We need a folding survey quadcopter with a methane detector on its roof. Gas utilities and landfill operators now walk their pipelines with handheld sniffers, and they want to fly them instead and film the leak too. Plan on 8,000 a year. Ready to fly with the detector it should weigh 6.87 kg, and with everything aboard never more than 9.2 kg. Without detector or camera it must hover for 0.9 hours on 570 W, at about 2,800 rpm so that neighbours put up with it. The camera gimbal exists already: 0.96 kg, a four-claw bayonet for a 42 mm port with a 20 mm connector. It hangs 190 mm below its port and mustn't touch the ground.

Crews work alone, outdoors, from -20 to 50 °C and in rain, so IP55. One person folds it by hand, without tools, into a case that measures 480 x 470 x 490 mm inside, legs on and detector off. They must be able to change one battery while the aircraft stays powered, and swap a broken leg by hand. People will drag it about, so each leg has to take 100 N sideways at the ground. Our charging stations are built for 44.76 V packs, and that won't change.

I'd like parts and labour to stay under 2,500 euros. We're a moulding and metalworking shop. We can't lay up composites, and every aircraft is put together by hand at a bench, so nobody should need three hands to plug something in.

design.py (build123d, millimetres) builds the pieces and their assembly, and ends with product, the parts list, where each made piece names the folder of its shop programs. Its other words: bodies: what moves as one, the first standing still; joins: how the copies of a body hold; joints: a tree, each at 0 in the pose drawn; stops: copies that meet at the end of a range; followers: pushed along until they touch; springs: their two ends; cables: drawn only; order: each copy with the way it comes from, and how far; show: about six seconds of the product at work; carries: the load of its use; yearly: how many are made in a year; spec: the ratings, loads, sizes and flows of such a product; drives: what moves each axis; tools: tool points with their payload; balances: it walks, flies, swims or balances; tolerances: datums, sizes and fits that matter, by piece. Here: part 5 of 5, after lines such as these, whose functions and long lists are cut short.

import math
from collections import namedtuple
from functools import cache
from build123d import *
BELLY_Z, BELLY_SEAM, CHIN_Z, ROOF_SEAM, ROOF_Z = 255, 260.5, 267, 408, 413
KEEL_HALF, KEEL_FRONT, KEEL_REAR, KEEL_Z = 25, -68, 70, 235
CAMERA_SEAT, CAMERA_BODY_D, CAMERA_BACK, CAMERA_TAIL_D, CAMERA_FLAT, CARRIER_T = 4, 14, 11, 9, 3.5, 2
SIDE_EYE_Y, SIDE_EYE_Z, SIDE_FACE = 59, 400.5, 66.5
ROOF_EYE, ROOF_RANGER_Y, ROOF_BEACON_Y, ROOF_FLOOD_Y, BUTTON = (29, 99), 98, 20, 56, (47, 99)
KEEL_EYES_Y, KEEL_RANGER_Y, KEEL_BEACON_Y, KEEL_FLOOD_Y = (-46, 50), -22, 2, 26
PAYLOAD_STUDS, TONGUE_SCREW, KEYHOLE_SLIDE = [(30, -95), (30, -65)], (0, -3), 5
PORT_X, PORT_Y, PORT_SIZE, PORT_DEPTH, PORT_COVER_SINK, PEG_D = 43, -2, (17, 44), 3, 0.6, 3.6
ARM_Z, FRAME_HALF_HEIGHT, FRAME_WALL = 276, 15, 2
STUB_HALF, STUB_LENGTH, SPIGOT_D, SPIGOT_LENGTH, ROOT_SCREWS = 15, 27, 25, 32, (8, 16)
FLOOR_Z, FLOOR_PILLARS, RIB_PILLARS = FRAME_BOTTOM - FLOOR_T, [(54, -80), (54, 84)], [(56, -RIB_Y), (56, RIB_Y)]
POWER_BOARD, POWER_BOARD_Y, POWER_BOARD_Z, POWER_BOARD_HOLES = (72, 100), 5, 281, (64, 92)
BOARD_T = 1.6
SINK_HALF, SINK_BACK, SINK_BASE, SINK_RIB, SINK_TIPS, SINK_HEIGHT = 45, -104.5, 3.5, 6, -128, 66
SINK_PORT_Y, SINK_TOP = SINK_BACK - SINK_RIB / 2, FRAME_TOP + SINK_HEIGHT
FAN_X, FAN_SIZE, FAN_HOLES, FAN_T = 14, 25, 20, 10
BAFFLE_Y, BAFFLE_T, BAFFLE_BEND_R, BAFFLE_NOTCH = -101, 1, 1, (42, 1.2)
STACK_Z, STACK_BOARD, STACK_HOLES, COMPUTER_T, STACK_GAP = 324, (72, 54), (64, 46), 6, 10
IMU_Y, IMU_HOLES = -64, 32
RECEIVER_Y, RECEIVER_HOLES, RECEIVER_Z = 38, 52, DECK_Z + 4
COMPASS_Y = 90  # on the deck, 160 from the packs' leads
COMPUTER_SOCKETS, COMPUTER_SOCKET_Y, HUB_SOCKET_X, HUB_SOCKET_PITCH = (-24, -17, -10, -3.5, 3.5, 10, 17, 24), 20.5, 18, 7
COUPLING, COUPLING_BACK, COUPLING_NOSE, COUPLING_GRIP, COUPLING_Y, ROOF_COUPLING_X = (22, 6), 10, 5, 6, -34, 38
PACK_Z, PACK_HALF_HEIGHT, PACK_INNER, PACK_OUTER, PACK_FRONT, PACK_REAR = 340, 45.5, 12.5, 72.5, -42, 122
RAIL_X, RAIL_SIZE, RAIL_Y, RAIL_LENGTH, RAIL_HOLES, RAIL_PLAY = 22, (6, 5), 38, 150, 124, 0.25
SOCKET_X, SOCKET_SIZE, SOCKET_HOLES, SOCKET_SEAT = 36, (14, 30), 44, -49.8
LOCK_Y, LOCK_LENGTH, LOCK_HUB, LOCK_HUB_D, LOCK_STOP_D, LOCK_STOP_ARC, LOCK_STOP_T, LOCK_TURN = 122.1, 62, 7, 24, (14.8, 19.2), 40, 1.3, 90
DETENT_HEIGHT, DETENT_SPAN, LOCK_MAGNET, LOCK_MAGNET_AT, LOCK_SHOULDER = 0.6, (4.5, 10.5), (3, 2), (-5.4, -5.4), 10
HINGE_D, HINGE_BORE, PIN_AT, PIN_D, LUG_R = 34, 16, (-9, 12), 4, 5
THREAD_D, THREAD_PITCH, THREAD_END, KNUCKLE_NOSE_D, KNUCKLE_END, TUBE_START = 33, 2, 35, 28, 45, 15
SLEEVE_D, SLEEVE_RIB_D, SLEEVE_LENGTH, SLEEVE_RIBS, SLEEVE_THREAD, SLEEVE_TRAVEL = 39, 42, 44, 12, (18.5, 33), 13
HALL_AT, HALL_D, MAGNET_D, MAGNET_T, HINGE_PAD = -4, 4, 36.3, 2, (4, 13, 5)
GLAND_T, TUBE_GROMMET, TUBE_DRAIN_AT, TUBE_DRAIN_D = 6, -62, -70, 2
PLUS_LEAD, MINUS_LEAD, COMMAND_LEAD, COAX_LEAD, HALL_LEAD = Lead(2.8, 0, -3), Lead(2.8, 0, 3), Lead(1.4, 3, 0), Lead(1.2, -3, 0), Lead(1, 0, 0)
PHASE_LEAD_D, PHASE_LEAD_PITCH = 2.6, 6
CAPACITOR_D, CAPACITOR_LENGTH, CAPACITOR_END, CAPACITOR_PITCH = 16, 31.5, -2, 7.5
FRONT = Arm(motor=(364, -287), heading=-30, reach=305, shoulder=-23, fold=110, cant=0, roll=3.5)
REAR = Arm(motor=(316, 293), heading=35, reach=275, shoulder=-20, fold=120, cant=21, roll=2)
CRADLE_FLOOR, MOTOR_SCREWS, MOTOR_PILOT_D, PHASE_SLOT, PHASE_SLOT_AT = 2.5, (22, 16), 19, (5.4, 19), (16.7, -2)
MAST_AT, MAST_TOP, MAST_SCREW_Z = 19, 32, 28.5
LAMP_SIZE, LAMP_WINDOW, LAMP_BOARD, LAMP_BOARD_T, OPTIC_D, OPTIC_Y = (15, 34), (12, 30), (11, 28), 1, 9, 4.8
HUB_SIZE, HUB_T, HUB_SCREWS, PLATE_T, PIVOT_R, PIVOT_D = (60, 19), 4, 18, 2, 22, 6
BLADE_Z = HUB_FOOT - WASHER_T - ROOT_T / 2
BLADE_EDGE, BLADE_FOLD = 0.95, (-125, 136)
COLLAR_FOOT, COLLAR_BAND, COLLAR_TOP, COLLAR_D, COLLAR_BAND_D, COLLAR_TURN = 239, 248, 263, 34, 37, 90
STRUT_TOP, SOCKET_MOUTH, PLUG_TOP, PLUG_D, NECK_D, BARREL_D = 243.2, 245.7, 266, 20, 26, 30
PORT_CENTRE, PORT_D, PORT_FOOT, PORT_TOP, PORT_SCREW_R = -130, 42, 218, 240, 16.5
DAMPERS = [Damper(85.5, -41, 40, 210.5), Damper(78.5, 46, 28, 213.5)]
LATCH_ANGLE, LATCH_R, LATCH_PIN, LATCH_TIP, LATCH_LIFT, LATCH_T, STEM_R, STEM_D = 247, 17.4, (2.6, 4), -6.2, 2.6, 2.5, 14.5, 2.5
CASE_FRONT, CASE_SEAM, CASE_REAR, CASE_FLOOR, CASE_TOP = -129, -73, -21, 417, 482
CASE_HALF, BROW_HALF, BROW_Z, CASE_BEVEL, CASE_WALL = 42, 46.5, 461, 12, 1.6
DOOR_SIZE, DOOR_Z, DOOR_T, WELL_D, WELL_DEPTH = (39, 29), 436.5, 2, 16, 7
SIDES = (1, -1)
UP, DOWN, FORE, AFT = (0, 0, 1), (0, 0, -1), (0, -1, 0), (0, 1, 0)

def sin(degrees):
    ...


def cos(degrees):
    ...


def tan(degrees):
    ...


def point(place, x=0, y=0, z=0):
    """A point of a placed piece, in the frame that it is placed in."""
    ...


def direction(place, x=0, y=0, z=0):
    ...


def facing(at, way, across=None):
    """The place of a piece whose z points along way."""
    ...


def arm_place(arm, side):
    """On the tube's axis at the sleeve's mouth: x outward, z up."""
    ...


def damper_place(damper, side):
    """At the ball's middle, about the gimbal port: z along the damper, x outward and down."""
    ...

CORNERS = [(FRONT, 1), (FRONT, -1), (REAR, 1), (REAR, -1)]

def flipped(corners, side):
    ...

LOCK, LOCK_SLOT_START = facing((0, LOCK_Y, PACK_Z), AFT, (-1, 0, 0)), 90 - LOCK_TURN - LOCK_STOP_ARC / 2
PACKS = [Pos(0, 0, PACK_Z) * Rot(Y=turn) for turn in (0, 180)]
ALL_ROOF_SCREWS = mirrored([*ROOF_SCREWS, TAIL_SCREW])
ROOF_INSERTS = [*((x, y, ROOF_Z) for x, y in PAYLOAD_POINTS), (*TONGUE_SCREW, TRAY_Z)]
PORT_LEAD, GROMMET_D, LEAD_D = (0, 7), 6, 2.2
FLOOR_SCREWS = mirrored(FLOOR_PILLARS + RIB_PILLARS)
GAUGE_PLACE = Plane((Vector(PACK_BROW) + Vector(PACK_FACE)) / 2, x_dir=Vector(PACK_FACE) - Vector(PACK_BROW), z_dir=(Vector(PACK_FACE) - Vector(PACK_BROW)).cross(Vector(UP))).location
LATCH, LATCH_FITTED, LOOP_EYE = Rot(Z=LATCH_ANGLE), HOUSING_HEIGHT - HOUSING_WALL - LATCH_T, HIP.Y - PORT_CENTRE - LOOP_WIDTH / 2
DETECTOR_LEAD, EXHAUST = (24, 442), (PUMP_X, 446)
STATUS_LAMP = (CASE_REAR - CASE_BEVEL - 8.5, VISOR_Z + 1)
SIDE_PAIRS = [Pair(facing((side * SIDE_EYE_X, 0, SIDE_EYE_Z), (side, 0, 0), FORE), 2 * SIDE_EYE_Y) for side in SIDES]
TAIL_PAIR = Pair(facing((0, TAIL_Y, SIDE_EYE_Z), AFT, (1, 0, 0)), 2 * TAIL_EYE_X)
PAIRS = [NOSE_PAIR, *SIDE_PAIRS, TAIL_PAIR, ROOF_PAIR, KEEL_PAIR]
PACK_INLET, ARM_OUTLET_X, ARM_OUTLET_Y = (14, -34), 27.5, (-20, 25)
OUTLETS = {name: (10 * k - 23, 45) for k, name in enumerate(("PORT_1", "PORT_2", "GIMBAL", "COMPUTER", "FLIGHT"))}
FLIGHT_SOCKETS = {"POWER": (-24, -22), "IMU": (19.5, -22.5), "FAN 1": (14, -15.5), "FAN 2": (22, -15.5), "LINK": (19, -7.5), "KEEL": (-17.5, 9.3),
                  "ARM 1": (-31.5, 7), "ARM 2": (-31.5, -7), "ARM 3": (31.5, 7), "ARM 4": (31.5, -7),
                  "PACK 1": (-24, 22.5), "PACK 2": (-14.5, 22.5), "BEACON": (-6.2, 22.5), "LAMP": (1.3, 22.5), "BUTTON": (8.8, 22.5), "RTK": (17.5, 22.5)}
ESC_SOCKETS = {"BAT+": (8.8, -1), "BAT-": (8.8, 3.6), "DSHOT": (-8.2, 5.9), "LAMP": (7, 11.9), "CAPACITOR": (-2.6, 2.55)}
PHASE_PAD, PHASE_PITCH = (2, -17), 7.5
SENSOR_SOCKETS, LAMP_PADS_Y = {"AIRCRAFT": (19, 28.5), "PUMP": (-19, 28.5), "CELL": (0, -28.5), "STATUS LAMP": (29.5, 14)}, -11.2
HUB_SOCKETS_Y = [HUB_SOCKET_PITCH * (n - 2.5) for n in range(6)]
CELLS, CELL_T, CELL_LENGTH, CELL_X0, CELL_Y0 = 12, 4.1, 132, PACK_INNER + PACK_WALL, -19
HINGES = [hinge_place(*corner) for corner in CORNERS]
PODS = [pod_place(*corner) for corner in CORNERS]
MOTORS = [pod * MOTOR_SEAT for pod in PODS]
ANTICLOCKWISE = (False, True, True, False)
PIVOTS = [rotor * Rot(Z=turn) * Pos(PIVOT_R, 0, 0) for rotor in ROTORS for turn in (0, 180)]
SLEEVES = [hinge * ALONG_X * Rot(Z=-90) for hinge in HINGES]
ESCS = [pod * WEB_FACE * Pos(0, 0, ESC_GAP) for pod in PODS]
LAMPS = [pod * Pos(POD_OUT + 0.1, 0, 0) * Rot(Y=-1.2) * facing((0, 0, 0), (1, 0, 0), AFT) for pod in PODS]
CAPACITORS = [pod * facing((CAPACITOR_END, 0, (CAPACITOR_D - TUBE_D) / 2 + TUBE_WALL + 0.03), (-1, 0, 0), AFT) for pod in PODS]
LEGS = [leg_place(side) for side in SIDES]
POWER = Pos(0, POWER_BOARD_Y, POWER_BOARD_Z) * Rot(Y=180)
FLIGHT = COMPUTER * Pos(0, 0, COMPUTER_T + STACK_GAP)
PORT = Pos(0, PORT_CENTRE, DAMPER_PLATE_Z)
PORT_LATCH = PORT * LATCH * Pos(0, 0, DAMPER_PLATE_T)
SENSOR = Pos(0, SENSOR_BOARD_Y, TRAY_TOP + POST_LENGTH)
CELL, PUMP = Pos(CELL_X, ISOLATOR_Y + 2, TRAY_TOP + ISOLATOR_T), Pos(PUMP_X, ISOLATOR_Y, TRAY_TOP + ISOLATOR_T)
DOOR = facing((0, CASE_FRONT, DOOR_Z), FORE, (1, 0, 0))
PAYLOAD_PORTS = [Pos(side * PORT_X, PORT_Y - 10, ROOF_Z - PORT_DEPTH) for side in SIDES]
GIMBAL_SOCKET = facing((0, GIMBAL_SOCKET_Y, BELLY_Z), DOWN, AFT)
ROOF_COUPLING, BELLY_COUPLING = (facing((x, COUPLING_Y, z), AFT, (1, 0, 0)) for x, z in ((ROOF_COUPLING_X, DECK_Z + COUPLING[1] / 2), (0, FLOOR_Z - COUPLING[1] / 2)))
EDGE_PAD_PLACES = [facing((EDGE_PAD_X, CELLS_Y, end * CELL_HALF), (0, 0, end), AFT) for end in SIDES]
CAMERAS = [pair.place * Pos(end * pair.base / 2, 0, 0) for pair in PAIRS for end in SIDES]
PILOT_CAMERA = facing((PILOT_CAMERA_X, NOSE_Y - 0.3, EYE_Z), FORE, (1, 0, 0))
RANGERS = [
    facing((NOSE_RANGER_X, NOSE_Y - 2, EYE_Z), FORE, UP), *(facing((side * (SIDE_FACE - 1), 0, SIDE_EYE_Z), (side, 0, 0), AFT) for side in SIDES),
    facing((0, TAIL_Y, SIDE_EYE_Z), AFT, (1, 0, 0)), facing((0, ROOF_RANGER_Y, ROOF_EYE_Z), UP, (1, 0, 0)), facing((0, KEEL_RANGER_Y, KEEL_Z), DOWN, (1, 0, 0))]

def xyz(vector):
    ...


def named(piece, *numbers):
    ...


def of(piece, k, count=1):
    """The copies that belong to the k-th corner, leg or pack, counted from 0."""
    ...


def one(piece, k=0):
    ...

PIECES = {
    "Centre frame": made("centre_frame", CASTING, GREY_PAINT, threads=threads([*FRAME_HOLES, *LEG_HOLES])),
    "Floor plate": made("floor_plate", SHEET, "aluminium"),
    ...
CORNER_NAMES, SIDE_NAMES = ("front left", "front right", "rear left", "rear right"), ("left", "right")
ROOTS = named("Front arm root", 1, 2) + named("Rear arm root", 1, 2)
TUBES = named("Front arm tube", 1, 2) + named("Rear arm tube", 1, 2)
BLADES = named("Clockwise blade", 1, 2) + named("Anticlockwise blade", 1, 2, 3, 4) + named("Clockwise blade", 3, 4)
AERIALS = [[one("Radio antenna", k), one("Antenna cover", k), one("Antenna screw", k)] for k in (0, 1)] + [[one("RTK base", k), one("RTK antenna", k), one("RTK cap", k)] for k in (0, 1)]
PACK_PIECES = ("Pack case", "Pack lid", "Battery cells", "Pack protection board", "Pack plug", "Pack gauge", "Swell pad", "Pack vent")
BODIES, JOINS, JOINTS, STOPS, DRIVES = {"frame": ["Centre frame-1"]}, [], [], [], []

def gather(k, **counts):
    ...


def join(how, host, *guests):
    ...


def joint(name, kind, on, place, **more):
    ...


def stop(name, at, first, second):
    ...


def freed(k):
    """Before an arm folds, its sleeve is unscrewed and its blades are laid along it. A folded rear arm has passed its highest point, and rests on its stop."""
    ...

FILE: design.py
for k, (corner, (arm, side)) in enumerate(zip(CORNER_NAMES, CORNERS)):
    arm_name, rotor, sleeve = f"{corner} arm", f"{corner} rotor", f"{corner} sleeve"
    BODIES[arm_name] = [TUBES[k], *AERIALS[k], *gather(k, Knuckle=1, Tube_pin=1, Hinge_bush=2, Sleeve_spring=1, Link_capacitor=1, Pod_cradle=1, Pod_seal=1, Pod_cap=1, Clamp_screw=4, Thermal_pad=1, Speed_controller=1, Controller_spacer=2, Controller_screw=2,
                                                      Tube_cable_grommet=1, Phase_lead_grommet=1, Lamp_lens=1, Lamp_board=1, Motor_base=1, Motor_screw=4, Stator=1, Bearing_outer_ring=2)]
    BODIES[sleeve] = gather(k, Lock_sleeve=1, Cone_ring=1, Lock_magnet=1)
    BODIES[rotor] = gather(k, Bearing_inner_ring=2, Bearing_wave_washer=1, Rotor_shaft=1, Motor_bell=1, Rotor_ring=1, Rotor_magnets=1, Shaft_washer=1, Shaft_screw=1, Propeller_hub=1, Hub_screw=2,
                           Balance_putty=1, Blade_washer=2, Blade_wave_spring=2, Hub_plate=1, Pivot_screw=2)
    first = {} if arm is REAR else {**freed(k + 2), f"{CORNER_NAMES[k + 2]} arm": REAR.fold}
    joint(arm_name, "hinge", "frame", HINGES[k] * Pos(*PIN_AT, 0), range=[0, arm.fold], after={**first, **freed(k)})
    joint(sleeve, "screw", arm_name, SLEEVES[k], pitch=THREAD_PITCH, range=[0, 360 * (THREAD_END - SLEEVE_THREAD[0]) / THREAD_PITCH], comes_out=True,
          holds_by=[one("Sleeve spring", k), one("Lock sleeve", k)])
    joint(rotor, "hinge", arm_name, MOTORS[k])
    for at in (0, arm.fold):
        stop(arm_name, at, one("Knuckle", k), ROOTS[k])
    stop(sleeve, 0, one("Cone ring", k), one("Knuckle", k))
    DRIVES.append({"joint": rotor, "by": [one("Stator", k), one("Rotor magnets", k)], "rated": 0.7, "peak": 1.4, "speed": 4300 * 6})
    for n in (0, 1):
        blade, name = 2 * k + n, f"{corner} blade {n + 1}"
        BODIES[name] = [BLADES[blade]]
        limits = [angle if ANTICLOCKWISE[k] else -angle for angle in BLADE_FOLD]
        joint(name, "hinge", rotor, PIVOTS[blade] * Pos(0, 0, BLADE_Z), range=sorted(limits), holds_by=[one("Blade wave spring", blade), BLADES[blade]])
        for at, against in zip(limits, ("Hub plate", "Propeller hub")):
            stop(name, at, BLADES[blade], one(against, k))
    join("glue", ROOTS[k], one("Lock sensor", k), one("Hinge pad", k))
    for host, grommet in ((ROOTS[k], "Root cable"), (TUBES[k], "Tube cable"), (one("Pod cradle", k), "Phase lead")):
        join("press", host, one(f"{grommet} grommet", k))
    join("press", one("Knuckle", k), *of("Hinge bush", k, 2), one("Tube pin", k))
    join("glue", TUBES[k], one("Knuckle", k), one("Link capacitor", k))
    join("glue", one("Pod cradle", k), one("Pod seal", k))
    join("glue", one("Lock sleeve", k), one("Lock magnet", k))
    join("overmould", one("Cone ring", k), one("Lock sleeve", k))
    join("glue", one("Motor bell", k), one("Balance putty", k))
    join("clamp", TUBES[k], one("Pod cradle", k), one("Pod cap", k))
    join("glue", one("Lamp lens", k), one("Pod cap", k), one("Lamp board", k))
    join("glue", one("Pod cap", k), *AERIALS[k][:1 if arm is FRONT else 2])
    join("glue", one("Speed controller", k), *of("Controller spacer", k, 2))
    join("glue", one("Motor base", k), one("Stator", k))
    join("press", one("Motor base", k), *of("Bearing outer ring", k, 2))  # a light fit, with retaining compound
    join("press", one("Rotor shaft", k), one("Motor bell", k))
    join("glue", one("Rotor shaft", k), *of("Bearing inner ring", k, 2))  # the retaining compound sets under the wave washer's preload
    join("glue", one("Rotor ring", k), one("Motor bell", k), one("Rotor magnets", k))

BODIES["spare port cover"], BODIES["battery lock"], BODIES["port latch"] = ["Port cover-2"], ["Battery lock-1", "Battery lock magnet-1"], ["Port latch-1"]
joint("spare port cover", "slide", "frame", Pos(-PORT_X, PORT_Y, ROOF_Z), range=[0, 20], loose=True)  # buttoned in like the other, and peeled off by hand
joint("battery lock", "turn-slide", "frame", LOCK, range={"turn": [-LOCK_TURN, LOCK_TURN], "slide": [0, DETENT_HEIGHT]}, holds_by=["Body shell-1", "Battery lock-1"])
for at in (-LOCK_TURN, LOCK_TURN):
    stop("battery lock.turn", at, "Battery lock-1", "Body shell-1")
FOLLOWERS = [{"joint": "battery lock.slide", "between": ["Battery lock-1", "Body shell-1"], "toward": -1}]
joint("port latch", "slide", "frame", PORT_LATCH * Pos(LATCH_R, 0, 0), range=[0, LATCH_LIFT])
stop("port latch", 0, "Port latch-1", "Damper plate-1")
stop("port latch", LATCH_LIFT, "Port latch-1", "Port housing-1")
SPRINGS = [{"copy": "Lock spring-1", "from": ["battery lock", xyz(point(LOCK, z=LOCK_HUB))], "to": ["frame", xyz(point(LOCK, z=LOCK_SHOULDER))]},
           {"copy": "Latch spring-1", "from": ["port latch", xyz(point(PORT_LATCH, STEM_R, 0, LATCH_T))], "to": ["frame", xyz(point(PORT_LATCH, STEM_R, 0, LATCH_T + LATCH_FITTED))]}]
for k, side in enumerate(SIDE_NAMES):
    pack, leg, collar = f"{side} pack", f"{side} leg", f"{side} leg lock"
    BODIES[pack], BODIES[collar] = [*(one(piece, k) for piece in PACK_PIECES), *of("Cell edge pad", k, 2)], of("Leg collar", k)
    BODIES[leg] = [one("Collar O-ring", k), *gather(k, Leg_plug=1, Leg_pin=1, Strut_tube=1, Skid_tee=1, Skid_tube=1, Skid_cap=2)]
    joint(pack, "slide", "frame", facing(point(PACKS[k], RAIL_X), AFT), range=[0, 170], comes_out=True, after={"battery lock.turn": SIDES[k] * LOCK_TURN})
    joint(leg, "slide", "frame", LEGS[k] * Pos(0, 0, PLUG_TOP) * Rot(X=180), range=[0, 25], comes_out=True, lifted=True, after={collar: -COLLAR_TURN},
          holds_by=[one("Leg collar", k), one("Leg socket", k)])
    stop(leg, 0, one("Leg plug", k), one("Leg socket", k))
    joint(collar, "hinge", leg, LEGS[k] * Pos(0, 0, COLLAR_FOOT), range=[-COLLAR_TURN, 0], holds_by=[one("Collar O-ring", k), one("Leg collar", k)])
    stop(pack, 0, one("Pack lid", k), "Body shell-1")
    for at in (-COLLAR_TURN, 0):
        stop(collar, at, one("Leg collar", k), one("Leg socket", k))
    join("weld", one("Pack case", k), one("Pack lid", k))  # by ultrasound; the ridge that melts is not drawn
    join("glue", one("Pack case", k), one("Pack plug", k), one("Pack gauge", k))
    join("glue", one("Battery cells", k), one("Pack lid", k), one("Pack protection board", k), one("Swell pad", k), *of("Cell edge pad", k, 2))
    join("glue", one("Pack lid", k), one("Pack vent", k))
    join("glue", one("Pack socket", k), one("Socket gasket", k))
    join("press", one("Harness socket", k), one("Harness plug", k))  # its latch is not drawn
    join("solder", one("Pack protection board", k), one("Pack plug", k))
    join("glue", one("RTK base", k), one("RTK cap", k))
    join("press", one("Leg plug", k), one("Leg pin", k))
    join("glue", one("Strut tube", k), one("Leg plug", k), one("Skid tee", k))
    join("glue", one("Skid tee", k), one("Skid tube", k))
    join("press", one("Skid tube", k), *of("Skid cap", k, 2))

CARRIER_NAMES = ["Nose carrier-1", "Side carrier-1", "Side carrier-2", "Tail carrier-1", "Roof carrier-1", "Keel carrier-1"]
for k, host in enumerate(("Nose cover-1", "Body shell-1", "Body shell-1", "Body shell-1", "Roof-1", "Belly cover-1")):
    for holder in (CARRIER_NAMES[k], host):
        join("glue", holder, *of("Vision camera", k, 2))
NOSE_SENSORS, DECK_RANGERS = ["Infrared ranger-1", "Pilot camera-1"], named("Infrared ranger", 2, 3, 4)
ROOF_SENSORS = ["Infrared ranger-5", "Beacon-1", "Auxiliary lamp-1", "Power button-1", *named("Payload socket", 1, 2)]
KEEL_SENSORS = ["Infrared ranger-6", "Beacon-2", "Auxiliary lamp-2", "Payload socket-3"]
join("glue", "Nose cover-1", *NOSE_SENSORS)
join("glue", "Body shell-1", *DECK_RANGERS, "Battery lock sensor-1", *of("Seam strip", 0, 2), *of("Pack face seal", 0, 2), "Harness socket-1")
join("glue", "Centre frame-1", "Deck seal-1", "Chin strip-1")
join("glue", "Floor plate-1", "Harness socket-2")
join("glue", "Battery lock-1", "Battery lock magnet-1")
VENT_MESHES = of("Inlet mesh", 0, 2) + of("Outlet mesh", 0, 2)
join("glue", "Roof-1", *ROOF_SENSORS, *VENT_MESHES, "Roof gasket-1")
for k, host in enumerate(("Port housing-1", "Detector rear shell-1")):
    join("snap", host, one("Lead grommet", k))
join("glue", "Belly cover-1", *KEEL_SENSORS)
join("press", "Roof-1", *of("Payload insert", 0, len(ROOF_INSERTS)))  # set in hot, like the lock's insert
join("snap", "Roof-1", "Port cover-1")
join("press", "Body shell-1", "Lock insert-1")
for host in ("Gimbal bracket-1", "Damper plate-1"):
    join("snap", host, *of("Damping ball", 0, 4))
    join("linked", host, "Safety loop-1")
join("glue", "Port ring-1", "Gimbal connector-1")
join("glue", "Isolator pad-1", "Detector tray-1", "Laser cell-1", "Sampling pump-1")
FRONT_MESHES = ["Brow mesh-1", "Left vent mesh-1", "Right vent mesh-1"]
join("glue", "Detector front shell-1", "Detector visor-1", "Light guide-1", *FRONT_MESHES)
join("glue", "Detector rear shell-1", *of("Status lamp", 0, 2), "Rear mesh-1", "Case gasket-1")
join("glue", "Filter door-1", "Nozzle-1")
join("press", "Detector front shell-1", "Door O-ring-1", "Inlet hose-1", "Inlet filter-1", *of("Tie insert", 0, 2))
join("snap", "Filter door-1", "Door O-ring-1")  # stretched into its groove; the door pulls off by hand for a new filter
join("press", "Laser cell-1", "Inlet hose-1", "Link hose-1")
join("press", "Sampling pump-1", "Link hose-1", "Exhaust hose-1")
join("press", "Payload socket-1", "Detector plug-1")  # the socket's contact springs hold it
join("press", "Payload socket-3", "Gimbal plug-1")


# ---------------------------------------------------------------- order of assembly
def put(what, way=None, travel=20):
    step = {"put": [what] if isinstance(what, str) else list(what)}
    return step if way is None else {**step, "from": xyz(way), "travel": travel}


def aside(name, steps, way, travel):
    """Builds a group beside the product, and puts it in."""
    return [{"group": name, "steps": steps}, put(f"@{name}", way, travel)]


def outward(place):
    return direction(place, z=1)


def stereo_steps(k, travel=50):
    """A pair is bonded into its carrier, and goes into its windows from inside; in the shell, it is let down beside them first."""
    out, name = outward(PAIRS[k].place), f"stereo pair {k + 1}"
    way = [xyz(out * -8), [0, 0, 25]] if PAIRS[k] in (*SIDE_PAIRS, TAIL_PAIR) else [xyz(out * -travel)]
    return [{"group": name, "steps": [put(CARRIER_NAMES[k]), put(of("Vision camera", k, 2), out, 5)]}, {"put": [f"@{name}"], "path": way}]


def core_steps():
    core = [put("Heat sink-1"), put("Vision and radio computer-1", AFT), put(of("Stack post", 0, 4), AFT), put("Flight board-1", AFT), put(of("Stack screw", 0, 4), AFT),
            put(of("Fan", 0, 2), UP), put("Fan baffle-1", UP), put(of("Fan screw", 0, 4), UP)]
    return [put("Centre frame-1"), put("Inertial unit-1", UP), put(of("Inertial unit screw", 0, 2), UP), *aside("core", core, UP, 20), put(of("Sink screw", 0, 2), DOWN, 40)]


def hull_steps():
    """Flight board and computer stand free until the shell goes on, and all their leads are plugged before that; the power board's are plugged before the floor plate.
    The leads for roof and belly end in a socket on the deck and one under the floor, and each cover is plugged in while it is held 100 mm off."""
    shell = [put("Body shell-1"), put(["Lock insert-1", "Battery lock sensor-1"], AFT), put(of("Socket gasket", 0, 2), FORE, 60), put(of("Pack socket", 0, 2), FORE, 60),
             put(of("Socket screw", 0, 4), FORE, 50), put(of("Pack face seal", 0, 2), AFT, 170),
             put(named("Battery rail", 3, 4), AFT, 170), put(of("Upper rail screw", 0, 4), UP, 30),
             *({"put": [ranger], "path": [xyz(outward(place) * -8), [0, 0, 20]]} for ranger, place in zip(DECK_RANGERS, RANGERS[1:])),
             *stereo_steps(1), *stereo_steps(2), *stereo_steps(3), put(["RTK receiver-1", "Compass-1"], UP), put(of("Deck screw", 0, 4), UP),
             put("Harness socket-1", UP, 25), put(of("Seam strip", 0, 2), FORE)]
    nose = [put("Nose cover-1"), put(NOSE_SENSORS, AFT, 50), *stereo_steps(0)]
    roof = [put("Roof-1"), put(of("Payload insert", 0, len(ROOF_INSERTS)), UP), put(ROOF_SENSORS + VENT_MESHES, DOWN), *stereo_steps(4), put("Roof gasket-1", DOWN), put(of("Port cover", 0, 2), UP)]
    belly = [put("Belly cover-1"), put(KEEL_SENSORS, UP, 30), *stereo_steps(5)]
    return [*aside("shell", shell, UP, 120), put(named("Battery rail", 1, 2), AFT, 170), put(of("Lower rail screw", 0, 4), DOWN, 40),
            put("Power board-1", DOWN, 30), put(of("Power board screw", 0, 4), DOWN, 30),
            put("Chin strip-1", FORE), put("Deck seal-1", FORE, 75), *aside("nose", nose, FORE, 60), put(of("Cheek screw", 0, 2) + of("Nose screw", 0, 2), FORE, 40), put(of("Root screw", 0, 16)[::2], UP, 10),
            put("Floor plate-1", DOWN), put(of("Floor screw", 0, len(FLOOR_SCREWS)), DOWN), put("Harness socket-2", DOWN),
            {"put": ["Harness plug-1"], "path": [[0, COUPLING_NOSE + 1, 0], [0, 0, 25]]}, *aside("roof", roof, UP, 20), put(of("Roof screw", 0, len(ALL_ROOF_SCREWS)), UP),
            put("Harness plug-2", AFT, 10), *aside("belly", belly, DOWN, 20), put(of("Belly screw", 0, 8), DOWN)]


def arm_steps(k):
    corner, hinge, pod = CORNER_NAMES[k], HINGES[k], PODS[k]
    out, pin, top, axis = direction(hinge, x=1), outward(hinge), outward(pod), outward(MOTORS[k])
    bushes, roots, outer, inner = of("Hinge bush", k, 2), of("Root screw", k, 4), of("Bearing outer ring", k, 2), of("Bearing inner ring", k, 2)
    rotor = [put(one("Motor bell", k)), put(one("Rotor shaft", k), -axis, 40), put(one("Rotor ring", k), axis), put(one("Rotor magnets", k), axis),
             {"put": [one("Balance putty", k)], "in_place": "poured"}]
    controller = [put(one("Speed controller", k)), put(of("Controller spacer", k, 2), -outward(ESCS[k]))]
    drive = [put(one("Motor base", k)), put([outer[0], inner[0]], axis), put([outer[1], inner[1]], -axis), put(one("Stator", k), -axis),
             *aside(f"{corner} rotor", rotor, -axis, 25), put(one("Bearing wave washer", k), axis), put(one("Shaft washer", k), axis), put(one("Shaft screw", k), axis),
             put(one("Pod cradle", k), axis), put(one("Phase lead grommet", k), top, 50), put(of("Motor screw", k, 4), axis, 60), put(one("Thermal pad", k), top, 50),
             {"group": f"{corner} controller", "steps": controller}, {"put": [f"@{corner} controller"], "path": [xyz(outward(ESCS[k]) * 1.5), xyz(top * 50)]},
             put(of("Controller screw", k, 2), outward(ESCS[k]), 70)]
    propeller = [put(one("Propeller hub", k)), put(of("Blade washer", k, 2), -axis), put(BLADES[2 * k:2 * k + 2], -axis),
                 put(of("Blade wave spring", k, 2), -axis), put(one("Hub plate", k), -axis), put(of("Pivot screw", k, 2), -axis)]
    lamp = [put(one("Lamp lens", k)), put(one("Lamp board", k), -outward(LAMPS[k]))]
    aerial = [put(AERIALS[k][0], top, 15), put(AERIALS[k][1], top, 70), put(AERIALS[k][2], -out if k < 2 else top, 45)]
    return [*aside(f"{corner} root", [put(ROOTS[k]), put(one("Lock sensor", k), direction(hinge, y=-1)), put(one("Root cable grommet", k), -out), put(one("Hinge pad", k), out)], out, 35),
            put(one("Stub cover", k), DOWN, 10), put(roots[1::2], DOWN, 10),
            *aside(f"{corner} knuckle", [put(one("Knuckle", k)), put(bushes[0], pin), put(bushes[1], -pin), put(one("Tube pin", k), -out, 30), put(TUBES[k], out, 40),
                                         put(one("Tube cable grommet", k), out, 70), put(one("Link capacitor", k), out, 40)], out, 35),
            put(one("Hinge pin", k), pin, 30), put(one("Pin clip", k), direction(hinge, y=1), 10),
            put(one("Sleeve spring", k), out, CORNERS[k][0].reach),
            *aside(f"{corner} sleeve", [put(one("Cone ring", k)), put(one("Lock sleeve", k), out), put(one("Lock magnet", k), -out)], out, CORNERS[k][0].reach + 5),
            *aside(f"{corner} drive", drive, -top, 40), {"put": [one("Pod seal", k)], "in_place": "poured"},
            *aside(f"{corner} cap", [put(one("Pod cap", k)), *aside(f"{corner} lamp", lamp, out, 10)], top, 45), put(of("Clamp screw", k, 4), top), *aerial,
            *aside(f"{corner} propeller", propeller, -axis, 20), put(of("Hub screw", k, 2), -axis)]


def leg_steps(k):
    side, leg, below = SIDE_NAMES[k], LEGS[k], -outward(LEGS[k])
    caps = of("Skid cap", k, 2)
    skid = [put(one("Skid tee", k)), put(one("Skid tube", k), AFT, 190), put(caps[0], AFT, 25), put(caps[1], FORE, 25), put(one("Strut tube", k), -below, 35)]
    return [put(one("Leg socket", k), (SIDES[k], 0, 0)), put(of("Leg screw", k, 4), (SIDES[k], 0, 0)),
            *aside(f"{side} plug", [put(one("Leg plug", k)), put(one("Leg pin", k), direction(leg, x=1), 30)], below, 25), put(one("Collar O-ring", k), below, 35),
            {**put(one("Leg collar", k), below, 55), "turn": {"at": xyz(leg.position), "axis": xyz(-below), "angle": -COLLAR_TURN}},
            *aside(f"{side} skid", skid, below, 35)]


def pack_steps(k):
    """Cells, board and plug are wired on the open lid; the case's notch then slides over the plug."""
    out = direction(PACKS[k], x=1)
    cells = [put(one("Battery cells", k)), put(one("Pack protection board", k), FORE), put(one("Pack plug", k), FORE), put(one("Swell pad", k), out),
             *(put(pad, outward(PACKS[k] * place)) for pad, place in zip(of("Cell edge pad", k, 2), EDGE_PAD_PLACES))]
    case = [put(one("Pack case", k)), put(one("Pack gauge", k), out)]
    steps = [put(one("Pack lid", k)), put(one("Pack vent", k), -out), *aside(f"{SIDE_NAMES[k]} cells", cells, out, 20), *aside(f"{SIDE_NAMES[k]} case", case, out, 50)]
    return aside(f"{SIDE_NAMES[k]} pack", steps, AFT, 170)


def payload_steps():
    dampers = [damper_place(damper, side) for damper in DAMPERS for side in SIDES]
    port = [put("Port ring-1"), put("Gimbal connector-1", UP), put("Damper plate-1", UP, 40), put("Port latch-1", UP), put("Latch spring-1", UP), put("Port housing-1", UP),
            put("Lead grommet-1", UP), put(of("Port screw", 0, 4), DOWN)]
    mount = [put("Gimbal bracket-1"), *aside("port", port, DOWN, 40), *(put(one("Damping ball", k), direction(place, x=1)) for k, place in enumerate(dampers)),
             {"put": ["Safety loop-1"], "in_place": "threaded"}]
    tray = [put("Detector tray-1"), put("Isolator pad-1", UP), put("Laser cell-1", UP), put("Link hose-1", (-1, 0, 0)), {"put": ["Sampling pump-1"], "path": [[0, -7, 0], [0, 0, 40]]},
            put("Inlet hose-1", FORE), put("Exhaust hose-1", AFT), put(of("Tray post", 0, 4), UP), put(of("Post screw", 0, 4), DOWN)]
    front = [put("Detector front shell-1"), put(FRONT_MESHES, AFT, 60), put("Light guide-1", AFT, 60), put("Detector visor-1", FORE),
             put(of("Tie insert", 0, 2), AFT, 60), put(of("Case tie", 0, 2), AFT, 60)]
    rear = [put("Detector rear shell-1"), put("Rear mesh-1", FORE, 60), put("Status lamp-1", (1, 0, 0)), put("Status lamp-2", (-1, 0, 0)), put("Lead grommet-2", AFT), put("Case gasket-1", FORE)]
    door = [put("Filter door-1"), put("Nozzle-1", FORE), put("Door O-ring-1", AFT, 10)]
    detector = [*tray, put("Detector board-1", UP), put(of("Detector board screw", 0, 4), UP), *aside("detector front", front, FORE, 100), put(of("Case screw", 0, 2), FORE),
                *aside("detector rear", rear, AFT, 70), put(of("Case screw", 1, 2) + of("Tie screw", 0, 2), AFT), put("Inlet filter-1", FORE), *aside("door", door, FORE, 20)]
    return [*aside("gimbal mount", mount, DOWN, 40), put(of("Yoke screw", 0, 2), FORE), put(of("Foot screw", 0, 2), DOWN), put("Gimbal plug-1", DOWN), put(of("Keyhole stud", 0, 4), UP),
            {"group": "detector", "steps": detector}, {"put": ["@detector"], "path": [[0, -KEYHOLE_SLIDE, 0], [0, 0, 20]]}, put("Tray screw-1", UP), put("Detector plug-1", UP)]


ORDER = [*core_steps(), *(step for k in range(4) for step in arm_steps(k)), *hull_steps(), *leg_steps(0), *leg_steps(1), *payload_steps(), *pack_steps(0), *pack_steps(1),
         *aside("lock", [put("Battery lock-1"), put("Battery lock magnet-1", FORE)], AFT, 20), put("Lock spring-1", AFT), put("Lock screw-1", AFT)]


# ---------------------------------------------------------------- wiring
CABLE_BEND, SIGNAL_D, FLEX_D = 3.6, 1.4, 0.3
COIL_R, COIL_PITCH, COIL_TURNS = 7, 50, 3
SMALL_PLUG, LARGE_PLUG = BOARD_T + 4.2, BOARD_T + 7
POLES_RED_BLACK = ((1, "red"), (-1, "black"))


def on(body, place, *points):
    return [(body, point(place, *at)) for at in points]


def cable(d, colour, *way):
    """Through points of the frame, or (body, point); each corner is rounded to CABLE_BEND diameters."""
    way = [at if isinstance(tuple(at)[0], str) else ("frame", Vector(at)) for at in way]
    legs = [(end - start).normalized() for (_, start), (_, end) in zip(way, way[1:])]
    through = []
    for (body, at), come, go in zip(way, legs[:1] + legs, legs + legs[-1:]):
        run = CABLE_BEND * d * tan(come.get_angle(go) / 2)
        ends = [(at - come * run, come), (at + go * run, go)] if run > 0.4 else [(at, (come + go).normalized())]
        through += [[body, xyz(end), xyz(heading)] for end, heading in ends]
    return {"d": d, "finish": f"{colour} rubber", "through": through}


def plugged(board, at, height=SMALL_PLUG, clear=6):
    """The top of a socket, and a point straight out from it."""
    return [point(board, *at, height), point(board, *at, height + clear)]


def flight(name, clear=7):
    return plugged(FLIGHT, FLIGHT_SOCKETS[name], LARGE_PLUG if name == "POWER" else SMALL_PLUG, clear)


def outlet(name):
    return plugged(POWER, OUTLETS[name], LARGE_PLUG, 9)


def computer(x, end, clear=6):
    """Into the computer's socket at x, in its upper (1) or lower (-1) row."""
    return [(x, SINK_BACK + COMPUTER_T + 2, STACK_Z + end * (COMPUTER_SOCKET_Y + 2 + out)) for out in (clear, 0)]


def behind(place, depth, clear=16):
    """From a sensor's back, and on through its carrier's slot."""
    return [point(place, z=-depth), point(place, z=-clear)]


def through_arm(k, lead):
    """From inside the frame through the hinge's bore into the tube, where a coil pays out the 20 mm that folding takes."""
    (arm, side), (_, y, z) = CORNERS[k], lead
    place, inner = arm_place(arm, side), arm.shoulder - SPIGOT_LENGTH
    coil = [(48 + COIL_PITCH * n / 4, y + COIL_R * sin(90 * n), z + COIL_R * cos(90 * n)) for n in range(4 * COIL_TURNS)]
    return [*on("frame", place, (inner - 16, y, z), (arm.shoulder - 14, y, z)), *on(f"{CORNER_NAMES[k]} arm", place, (22, y, z), (32, y, z), *coil, (coil[-1][0] + 16, y, z), (arm.reach + TUBE_GROMMET + 6, y, z))]


def arm_cables(k):
    (arm, side), body, pod, esc = CORNERS[k], f"{CORNER_NAMES[k]} arm", PODS[k], ESCS[k]
    front, cables = arm is FRONT, []

    def past_capacitor(y, z):
        return on(body, pod, (CAPACITOR_END - CAPACITOR_LENGTH - 4, y, z), (CAPACITOR_END + 2, y, z))

    for (pole, colour), power, pad, beside in zip(POLES_RED_BLACK, (PLUS_LEAD, MINUS_LEAD), ("BAT+", "BAT-"), ((-7.8, 4.6), (-4, 7))):
        y, z = POWER_BOARD_Y + ARM_OUTLET_Y[not front] + 2.5 * pole * side, ARM_Z - 1.6 * pole
        round_pillars = [(47, -35, z), (37.5, -51, z)] if front else []
        way = flipped([(POWER_BOARD[0] / 2, y, ARM_Z), (49, y, z), *round_pillars], side)
        cables.append(cable(power.d, colour, *way, *through_arm(k, power), *past_capacitor(*beside), *on(body, esc, (*ESC_SOCKETS[pad], BOARD_T + 5), (*ESC_SOCKETS[pad], BOARD_T))))
        x, y = ESC_SOCKETS["CAPACITOR"]
        lead = on(body, CAPACITORS[k], *((pole * CAPACITOR_PITCH / 2, 0, z) for z in (0, -4)))
        cables.append(cable(1.6, colour, *lead, *on(body, esc, *((x - 1.5 * pole, y, BOARD_T + z) for z in (4, 0)))))
    start = flight(f"ARM {1 + (not front) + 2 * (side < 0)}")
    to_frame = [*start, *flipped([(36, -74, 282)] if front else [(36, -72, 284), (38.5, -60, 284), (38.5, -42, 268), (38.5, 60, 268)], side)]
    cables.append(cable(COMMAND_LEAD.d, "white", *to_frame, *through_arm(k, COMMAND_LEAD), *past_capacitor(7, 6), *((body, at) for at in reversed(plugged(esc, ESC_SOCKETS["DSHOT"])))))
    cables.append(cable(HALL_LEAD.d, "grey", *to_frame, *on("frame", HINGES[k], (arm.shoulder - SPIGOT_LENGTH - 16, 0, 0), (HALL_AT, 0, 0), (HALL_AT, -9.8, 0))))
    source = computer(COMPUTER_SOCKETS[-1], -1, 21)[::-1] if front else [(6, RECEIVER_Y + 18, RECEIVER_Z + 3), (6, 82, RECEIVER_Z + 3), (6, 82, 280)]
    aerial = [(MAST_AT + 2, 0, MAST_TOP + 5), (MAST_AT - 1.4, 0, MAST_TOP + 9)] if front else [(MAST_AT + 2, 0, MAST_TOP + 3)]
    cables.append(cable(COAX_LEAD.d, "grey", *flipped(source, side), *through_arm(k, COAX_LEAD), *past_capacitor(0, 8), *on(body, pod, (12.5, 0, 8), (12.5, 0, 20), (MAST_AT + 2, 0, 26), *aerial)))
    for n, colour in zip((-1, 0, 1), ("yellow", "blue", "black")):
        into_motor = [(PHASE_SLOT_AT[0] + out, PHASE_SLOT_AT[1] - PHASE_LEAD_PITCH * n, z) for out, z in ((0, 5), (0, -4.2), (1.2, -7.4))]
        cables.append(cable(PHASE_LEAD_D, colour, *on(body, esc, (PHASE_PAD[0] + n * PHASE_PITCH, PHASE_PAD[1], BOARD_T + 1.3)), *on(body, MOTORS[k], *into_motor)))
    over_web = on(body, pod, (9.7, -7, 18), (14, -6, 23.5), (26.2, -4, 23.5), (26.4, 0, -7))
    cables.append(cable(0.9, "grey", *((body, at) for at in plugged(esc, ESC_SOCKETS["LAMP"], clear=3.8)), *over_web, *on(body, LAMPS[k], (0, LAMP_PADS_Y, -2.5 - LAMP_BOARD_T))))
    return cables


def pack_cables(k):
    """Plus is the pack's upper blade on the left and its lower one on the right. The gauge's flex has a loop, so that it is plugged before the case goes on."""
    side, body, back, board, cables = SIDES[k], f"{SIDE_NAMES[k]} pack", SOCKET_SEAT - 2, CELL_Y0 - BOARD_T, []
    for pole, colour in POLES_RED_BLACK:
        upper = pole * side
        z, y = PACK_Z + 8 * upper, -71 - 2.5 * upper
        way = [(SOCKET_X, back, z), (28 + 3 * upper, y, z), (28 + 3 * upper, y + 2, 275), (PACK_INLET[0] + 3.6 * upper, POWER_BOARD_Y - POWER_BOARD[1] / 2, 275)]
        cables += [cable(4.4, colour, *flipped(way, side)), cable(0.8, "grey", *on(body, PACKS[k], (62.4, CELL_Y0, 26 * pole), (62.4, board - 2, 26 * pole), (57, board - 2, 26 * pole)))]
    loop = [(62, GAUGE_PLACE.position.Y, 0), (58, -30, 0), (56, -30, 32), (51, -30, 32), (51, -30, -8), (51, board, -8)]
    return [*cables, cable(FLEX_D, "orange", *on(body, PACKS[k], GAUGE_PLACE.position, *loop)),
            cable(SIGNAL_D, "white", *flight(f"PACK {k + 1}", 12), (side * SOCKET_X, -64, PACK_Z + 2), (side * SOCKET_X, back, PACK_Z))]


def into_socket(coupling, x, clear):
    """The end of one of the hull's leads, in the back of a cover's socket."""
    return [point(coupling, x, 0, -COUPLING_BACK - out) for out in (clear, 0)]


def from_plug(coupling, x, y):
    """The start of one of a cover's leads: aft to y, where its service loop turns."""
    return [point(coupling, x, 0, z) for z in (COUPLING_GRIP, y - COUPLING_Y)]

def body_cables():
    low, hub_z = 263.5, RECEIVER_Z + 3
    hub_front, hub_rear = RECEIVER_Y - 18, RECEIVER_Y + 18
    lock = [point(LOCK, *LOCK_MAGNET_AT, z) for z in (-7.2, -16)]
    cables = [cable(LEAD_D, "red", *outlet("COMPUTER"), *computer(17, -1, 38)),
              cable(LEAD_D, "red", *outlet("FLIGHT"), (24, -64, low), *reversed(flight("POWER", 14))),
              cable(LEAD_D, "black", *outlet("GIMBAL"), (16, -40, low), (16, -63, low), *into_socket(BELLY_COUPLING, -1, 19)),
              cable(LEAD_D, "black", *reversed(computer(-3.5, -1, 18)), (-6, -70, low), *into_socket(BELLY_COUPLING, -6, 14)),
              cable(SIGNAL_D, "yellow", *flight("KEEL", 12), (24, -58, 312), (24, -58, 270), (12, -64, 266), *into_socket(BELLY_COUPLING, 5, 16)),
              cable(SIGNAL_D, "grey", *flight("IMU", 5.5), (-18, IMU_Y - 6, 301), (-12, IMU_Y - 6, 301)),
              cable(SIGNAL_D, "grey", *flight("LINK", 12), (-24, -70, 358), *computer(-24, 1, 11.5)),
              cable(SIGNAL_D, "grey", *flight("RTK"), (-11, -70, hub_z), (-11, hub_front, hub_z)),
              cable(FLEX_D, "orange", (8, hub_front, hub_z), (8, -60, hub_z), *computer(24, 1, 45)),
              cable(1, "grey", (11, COMPASS_Y - 4, hub_z - 0.5), (11, hub_rear, hub_z - 0.5)),
              cable(1, "grey", *lock, (0, hub_rear + 10, 380), (0, hub_rear + 10, hub_z), (0, hub_rear, hub_z))]
    for side, port, fan in zip(SIDES, ("PORT_1", "PORT_2"), ("FAN 1", "FAN 2")):
        cables += [cable(LEAD_D, "black", *outlet(port), *flipped([(4, 72, low), (4, 72, 370), (4, -64, 370)], side), *into_socket(ROOF_COUPLING, 7 + 1.5 * side, 20)),
                   cable(LEAD_D, "black", *reversed(computer(side * 10, 1, 30)), *into_socket(ROOF_COUPLING, 1 + 1.5 * side, 28)),
                   cable(SIGNAL_D, "red", *flight(fan, 9), (side * FAN_X, -72, SINK_TOP + 5), (side * FAN_X, SINK_PORT_Y + 2.5, SINK_TOP + 5))]
    for name, x in (("BEACON", -4), ("LAMP", -6.5), ("BUTTON", -9)):
        cables.append(cable(SIGNAL_D, "yellow", *flight(name), *into_socket(ROOF_COUPLING, x, 22)))
    return cables


def cover_cables():
    """From the plugs of roof and belly to their parts; each is looped, so that its cover can be held 100 mm off."""
    high, keel = 403, 252
    ports = [point(socket, 0, 5.55, -7) for socket in PAYLOAD_PORTS]
    plug = point(GIMBAL_SOCKET, -2.7, 0, 4.5)
    return [cable(LEAD_D, "black", *from_plug(ROOF_COUPLING, 9, 78), (32, 78, high), (PORT_X, 20, high), ports[0]),
            cable(LEAD_D, "black", *from_plug(ROOF_COUPLING, 5, 72), (-PORT_X, 72, high), ports[1]),
            cable(SIGNAL_D, "yellow", *from_plug(ROOF_COUPLING, -5, 66), (0, 66, high - 1), (0, ROOF_BEACON_Y, high - 1), (0, ROOF_BEACON_Y, ROOF_Z - 4)),
            cable(SIGNAL_D, "yellow", *from_plug(ROOF_COUPLING, -2.5, 80), (0, 80, high - 1), (0, ROOF_FLOOD_Y, high - 1), (0, ROOF_FLOOD_Y, ROOF_Z - 4)),
            cable(SIGNAL_D, "yellow", *from_plug(ROOF_COUPLING, 1, 69), (-20, 69, 400), (-20, 82, 400), (BUTTON[0], 82, 399), (*BUTTON, 399), (*BUTTON, ROOF_Z - 7)),
            *(cable(SIGNAL_D, "yellow", *from_plug(BELLY_COUPLING, x, 48), (x + 11, 48, keel), (0, y, keel), (0, y, KEEL_Z + back))
              for x, y, back in ((-8, KEEL_BEACON_Y, 9), (-5, KEEL_FLOOD_Y, 8))),
            cable(LEAD_D, "black", *from_plug(BELLY_COUPLING, 0, 42), (17, 42, keel), (17, -52, keel), (3, -66, 262), point(GIMBAL_SOCKET, 2.55, 3, -7)),
            cable(LEAD_D, "black", plug, (0, -95, plug.Z), (12, -108, plug.Z), (0, PORT_CENTRE + PORT_LEAD[1], plug.Z), point(PORT, *PORT_LEAD, 4))]


def sensor_flexes():
    """Those of nose, roof and belly are folded back once; they are plugged into their sensors last, while the cover is held off."""
    cameras, rangers = [behind(place, CAMERA_BACK + CARRIER_T) for place in CAMERAS], [behind(place, 9) for place in RANGERS]
    nose = {17: cameras[0], -17: cameras[1], 3.5: behind(RANGERS[0], 9, 29), -3.5: behind(PILOT_CAMERA, 20, 27)}
    notch, ways = ROOF_SEAM - BAFFLE_NOTCH[1] / 2, []
    for x, start in nose.items():
        fold = [(x, BAFFLE_Y + 4.5, notch), (x, -50, 405), (x, -50, 400)]
        ways.append([*start, (x, BAFFLE_Y - 1.4, 400), (x, BAFFLE_Y - 1.4, notch), *fold, *computer(x, 1, 400 - STACK_Z - COMPUTER_SOCKET_Y - 2)])
    for x, run, start in ((-17, -17, cameras[10]), (-10, -13, rangers[5]), (10, 13, cameras[11])):
        fold = [(run, KEEL_REAR - 8, start[1].Z), (run, KEEL_REAR - 8, FLOOR_Z - 1.5), (run, computer(x, -1)[0][1], FLOOR_Z - 1.5)]
        ways.append([*start, *fold, *computer(x, -1, 15)])
    for k, side in enumerate(SIDES):
        for start, y in zip((cameras[2 + 2 * k], rangers[1 + k], cameras[3 + 2 * k], cameras[8 + k], rangers[3 + k], cameras[6 + k]), HUB_SOCKETS_Y):
            fold = [(side * 12, COMPASS_Y - 10, 399.5), (side * 12, 0, 400), (side * 16, 0, 401)] if start[0].Z > SIDE_EYE_Z + 0.1 else []
            ways.append([*start, *fold, *((side * HUB_SOCKET_X, RECEIVER_Y + y, RECEIVER_Z + z) for z in (7.5, 5))])
    return [cable(FLEX_D, "orange", *way) for way in ways]


def detector_cables():
    x, z = DETECTOR_LEAD
    inlet, cell, pump = (plugged(SENSOR, SENSOR_SOCKETS[name], clear=clear) for name, clear in (("AIRCRAFT", 9), ("CELL", 4), ("PUMP", 5)))
    plug, (lamp_x, lamp_y) = point(PAYLOAD_PORTS[0], z=12), SENSOR_SOCKETS["STATUS LAMP"]
    return [cable(LEAD_D, "black", plug, (plug.X, plug.Y, z), (x, plug.Y, z), (x, CASE_REAR - 12, z), (x, CASE_REAR - 12, inlet[1].Z), *reversed(inlet)),
            *(cable(1, "grey", *(at + Vector(2.5 * side, 0, 0) for at in (*cell, Vector(0, -115.6, cell[1].Z), point(CELL, 0, -44.6, 23), point(CELL, 0, -33, 23)))) for side in SIDES),
            cable(1, "red", *pump, (pump[1].X, -42, pump[1].Z), point(PUMP, -3, 31, 31), point(PUMP, 0, 0, 31), point(PUMP, 0, 0, 26)),
            *(cable(1, "blue", *plugged(SENSOR, (side * lamp_x, lamp_y), clear=5.7), (side * 34, *STATUS_LAMP), (side * (BROW_HALF - 4.3), *STATUS_LAMP)) for side in SIDES)]


# Rails:
#   44.76 V, 16 A in hover and 70 A at the peak: both packs, each behind its fuse and hot-swap switch, by 12 AWG and XT60 to the power board;
#     from there up to 17 A to each arm by XT30 and 16 AWG. Each speed controller makes its own 12 V (drivers, lamp) and 3.3 V.
#   12 V, 5 A, for flight: one converter on the power board, to the flight board and the computer only.
#   12 V, 5 A, for payloads: a second converter, fused at 2 A to the gimbal and at 1.5 A to each roof port; a short there leaves the first alone.
#   5 V, 2 A and 3.3 V: the flight board, for its controller and the inertial unit. The detector board makes its own.
#   5 V, 2 A: a second converter on the flight board, for the receiver and the fans.
#   No short in a lamp, fan or Hall lead pulls a rail down: the lamps of roof and keel have 4.7 ohms and a fast 0.5 A fuse each, each fan 4.7 ohms
#     and 0.25 A, and each arm's Hall switch 150 ohms.
# Motors: three phases from the speed controller in the pod, sensorless, without brake; DShot from the flight board's ARM sockets, which
#   carries speed, current and bridge temperature back. The controller limits its current to 19 A by its shunt; its link capacitor lies in the tube's end.
# Sensors: the arms' Hall switches to ARM, inertial unit to IMU, receiver to RTK, packs to PACK; compass and the battery lock's Hall switch to the
#   receiver's hub; cameras and rangers by flex to the computer, those of deck and roof by way of the hub; radio antennas by coax to the computer,
#   RTK antennas to the receiver.
# Payloads: the gimbal's socket and each roof port have a second lead (USB, UART, time pulse) to the computer, which stamps the detector's
#   readings with the position, logs them and sends them down by radio.
# Roof and belly: their ports, lamps and button hang on one coupling each; the gimbal mount plugs into the belly from outside.
# Fans, beacons and lamps: low-side switches on the flight board, to FAN, to BEACON and LAMP for the roof and to KEEL for the belly.
#   The button pulls the packs' wake line, on which they close or open their switches.
# Detector: cell, pump and status lamps to the sockets of those names on its board.
# A lead of several cores is drawn as one; its plugs, and the braided sleeve round each arm's leads at the hinge, are not drawn
CABLES = [*(lead for k in range(4) for lead in arm_cables(k)), *pack_cables(0), *pack_cables(1), *body_cables(), *cover_cables(), *sensor_flexes(), *detector_cables()]


def spin(turns):
    return {f"{corner} rotor": 360 * turns * (1 if anticlockwise else -1) for corner, anticlockwise in zip(CORNER_NAMES, ANTICLOCKWISE)}


STOWED = {name: value for k in range(4) for name, value in freed(k).items()}
REAR_ARMS, FRONT_ARMS = ({f"{corner} arm": arm.fold for corner in corners} for arm, corners in ((REAR, CORNER_NAMES[2:]), (FRONT, CORNER_NAMES[:2])))
SHOW = [{"move": spin(3), "seconds": 1.5, "steady": True}, *({"move": pose, "seconds": 0.6} for pose in (STOWED, REAR_ARMS, FRONT_ARMS)),
        *({"move": dict.fromkeys(pose, 0), "seconds": 0.5} for pose in (FRONT_ARMS, REAR_ARMS, STOWED)), {"move": spin(7), "light": True, "seconds": 1.6, "steady": True}]

product = {
    "name": "Industrial quadcopter drone with methane detector",
    "yearly": 8000,
    "pieces": PIECES,
    "bodies": BODIES,
    "joins": JOINS,
    "joints": JOINTS,
    "stops": STOPS,
    "followers": FOLLOWERS,
    "springs": SPRINGS,
    "drives": DRIVES,
    "tools": [{"on": "Port ring-1", "at": [0, PORT_CENTRE, PORT_FOOT], "payload_kg": 0.96}],
    "carries": [{"on": ["Port ring-1"], "newtons": 9.4}],
    "balances": True,
    # both pivots' shoulders pass the hub plate into the hub, so that the two pairs of reamed holes are held to one pitch
    "tolerances": {piece: {"features": [{"at": [side * PIVOT_R, 0, 1], "d": PIVOT_D, "size": "H7", "position": 0.02} for side in SIDES]} for piece in ("Propeller hub", "Hub plate")},
    "cables": CABLES,
    "order": ORDER,
    "show": SHOW,
    "spec": {"grams": 6870, "volts": 44.76, "watts": 570, "run_hours": 0.9, "ip": 55, "celsius": [-20, 50], "use": "outdoor", "rpm": 2800,
             "hot": dict.fromkeys(of("Battery cells", 0, 2), 20),
             "flows": [{"of": "air", "bar": 0.1, "in": xyz(point(DOOR, z=DOOR_T + 6)), "out": [EXHAUST[0], CASE_REAR - 1, EXHAUST[1]], "bore": 1.5}]},
}
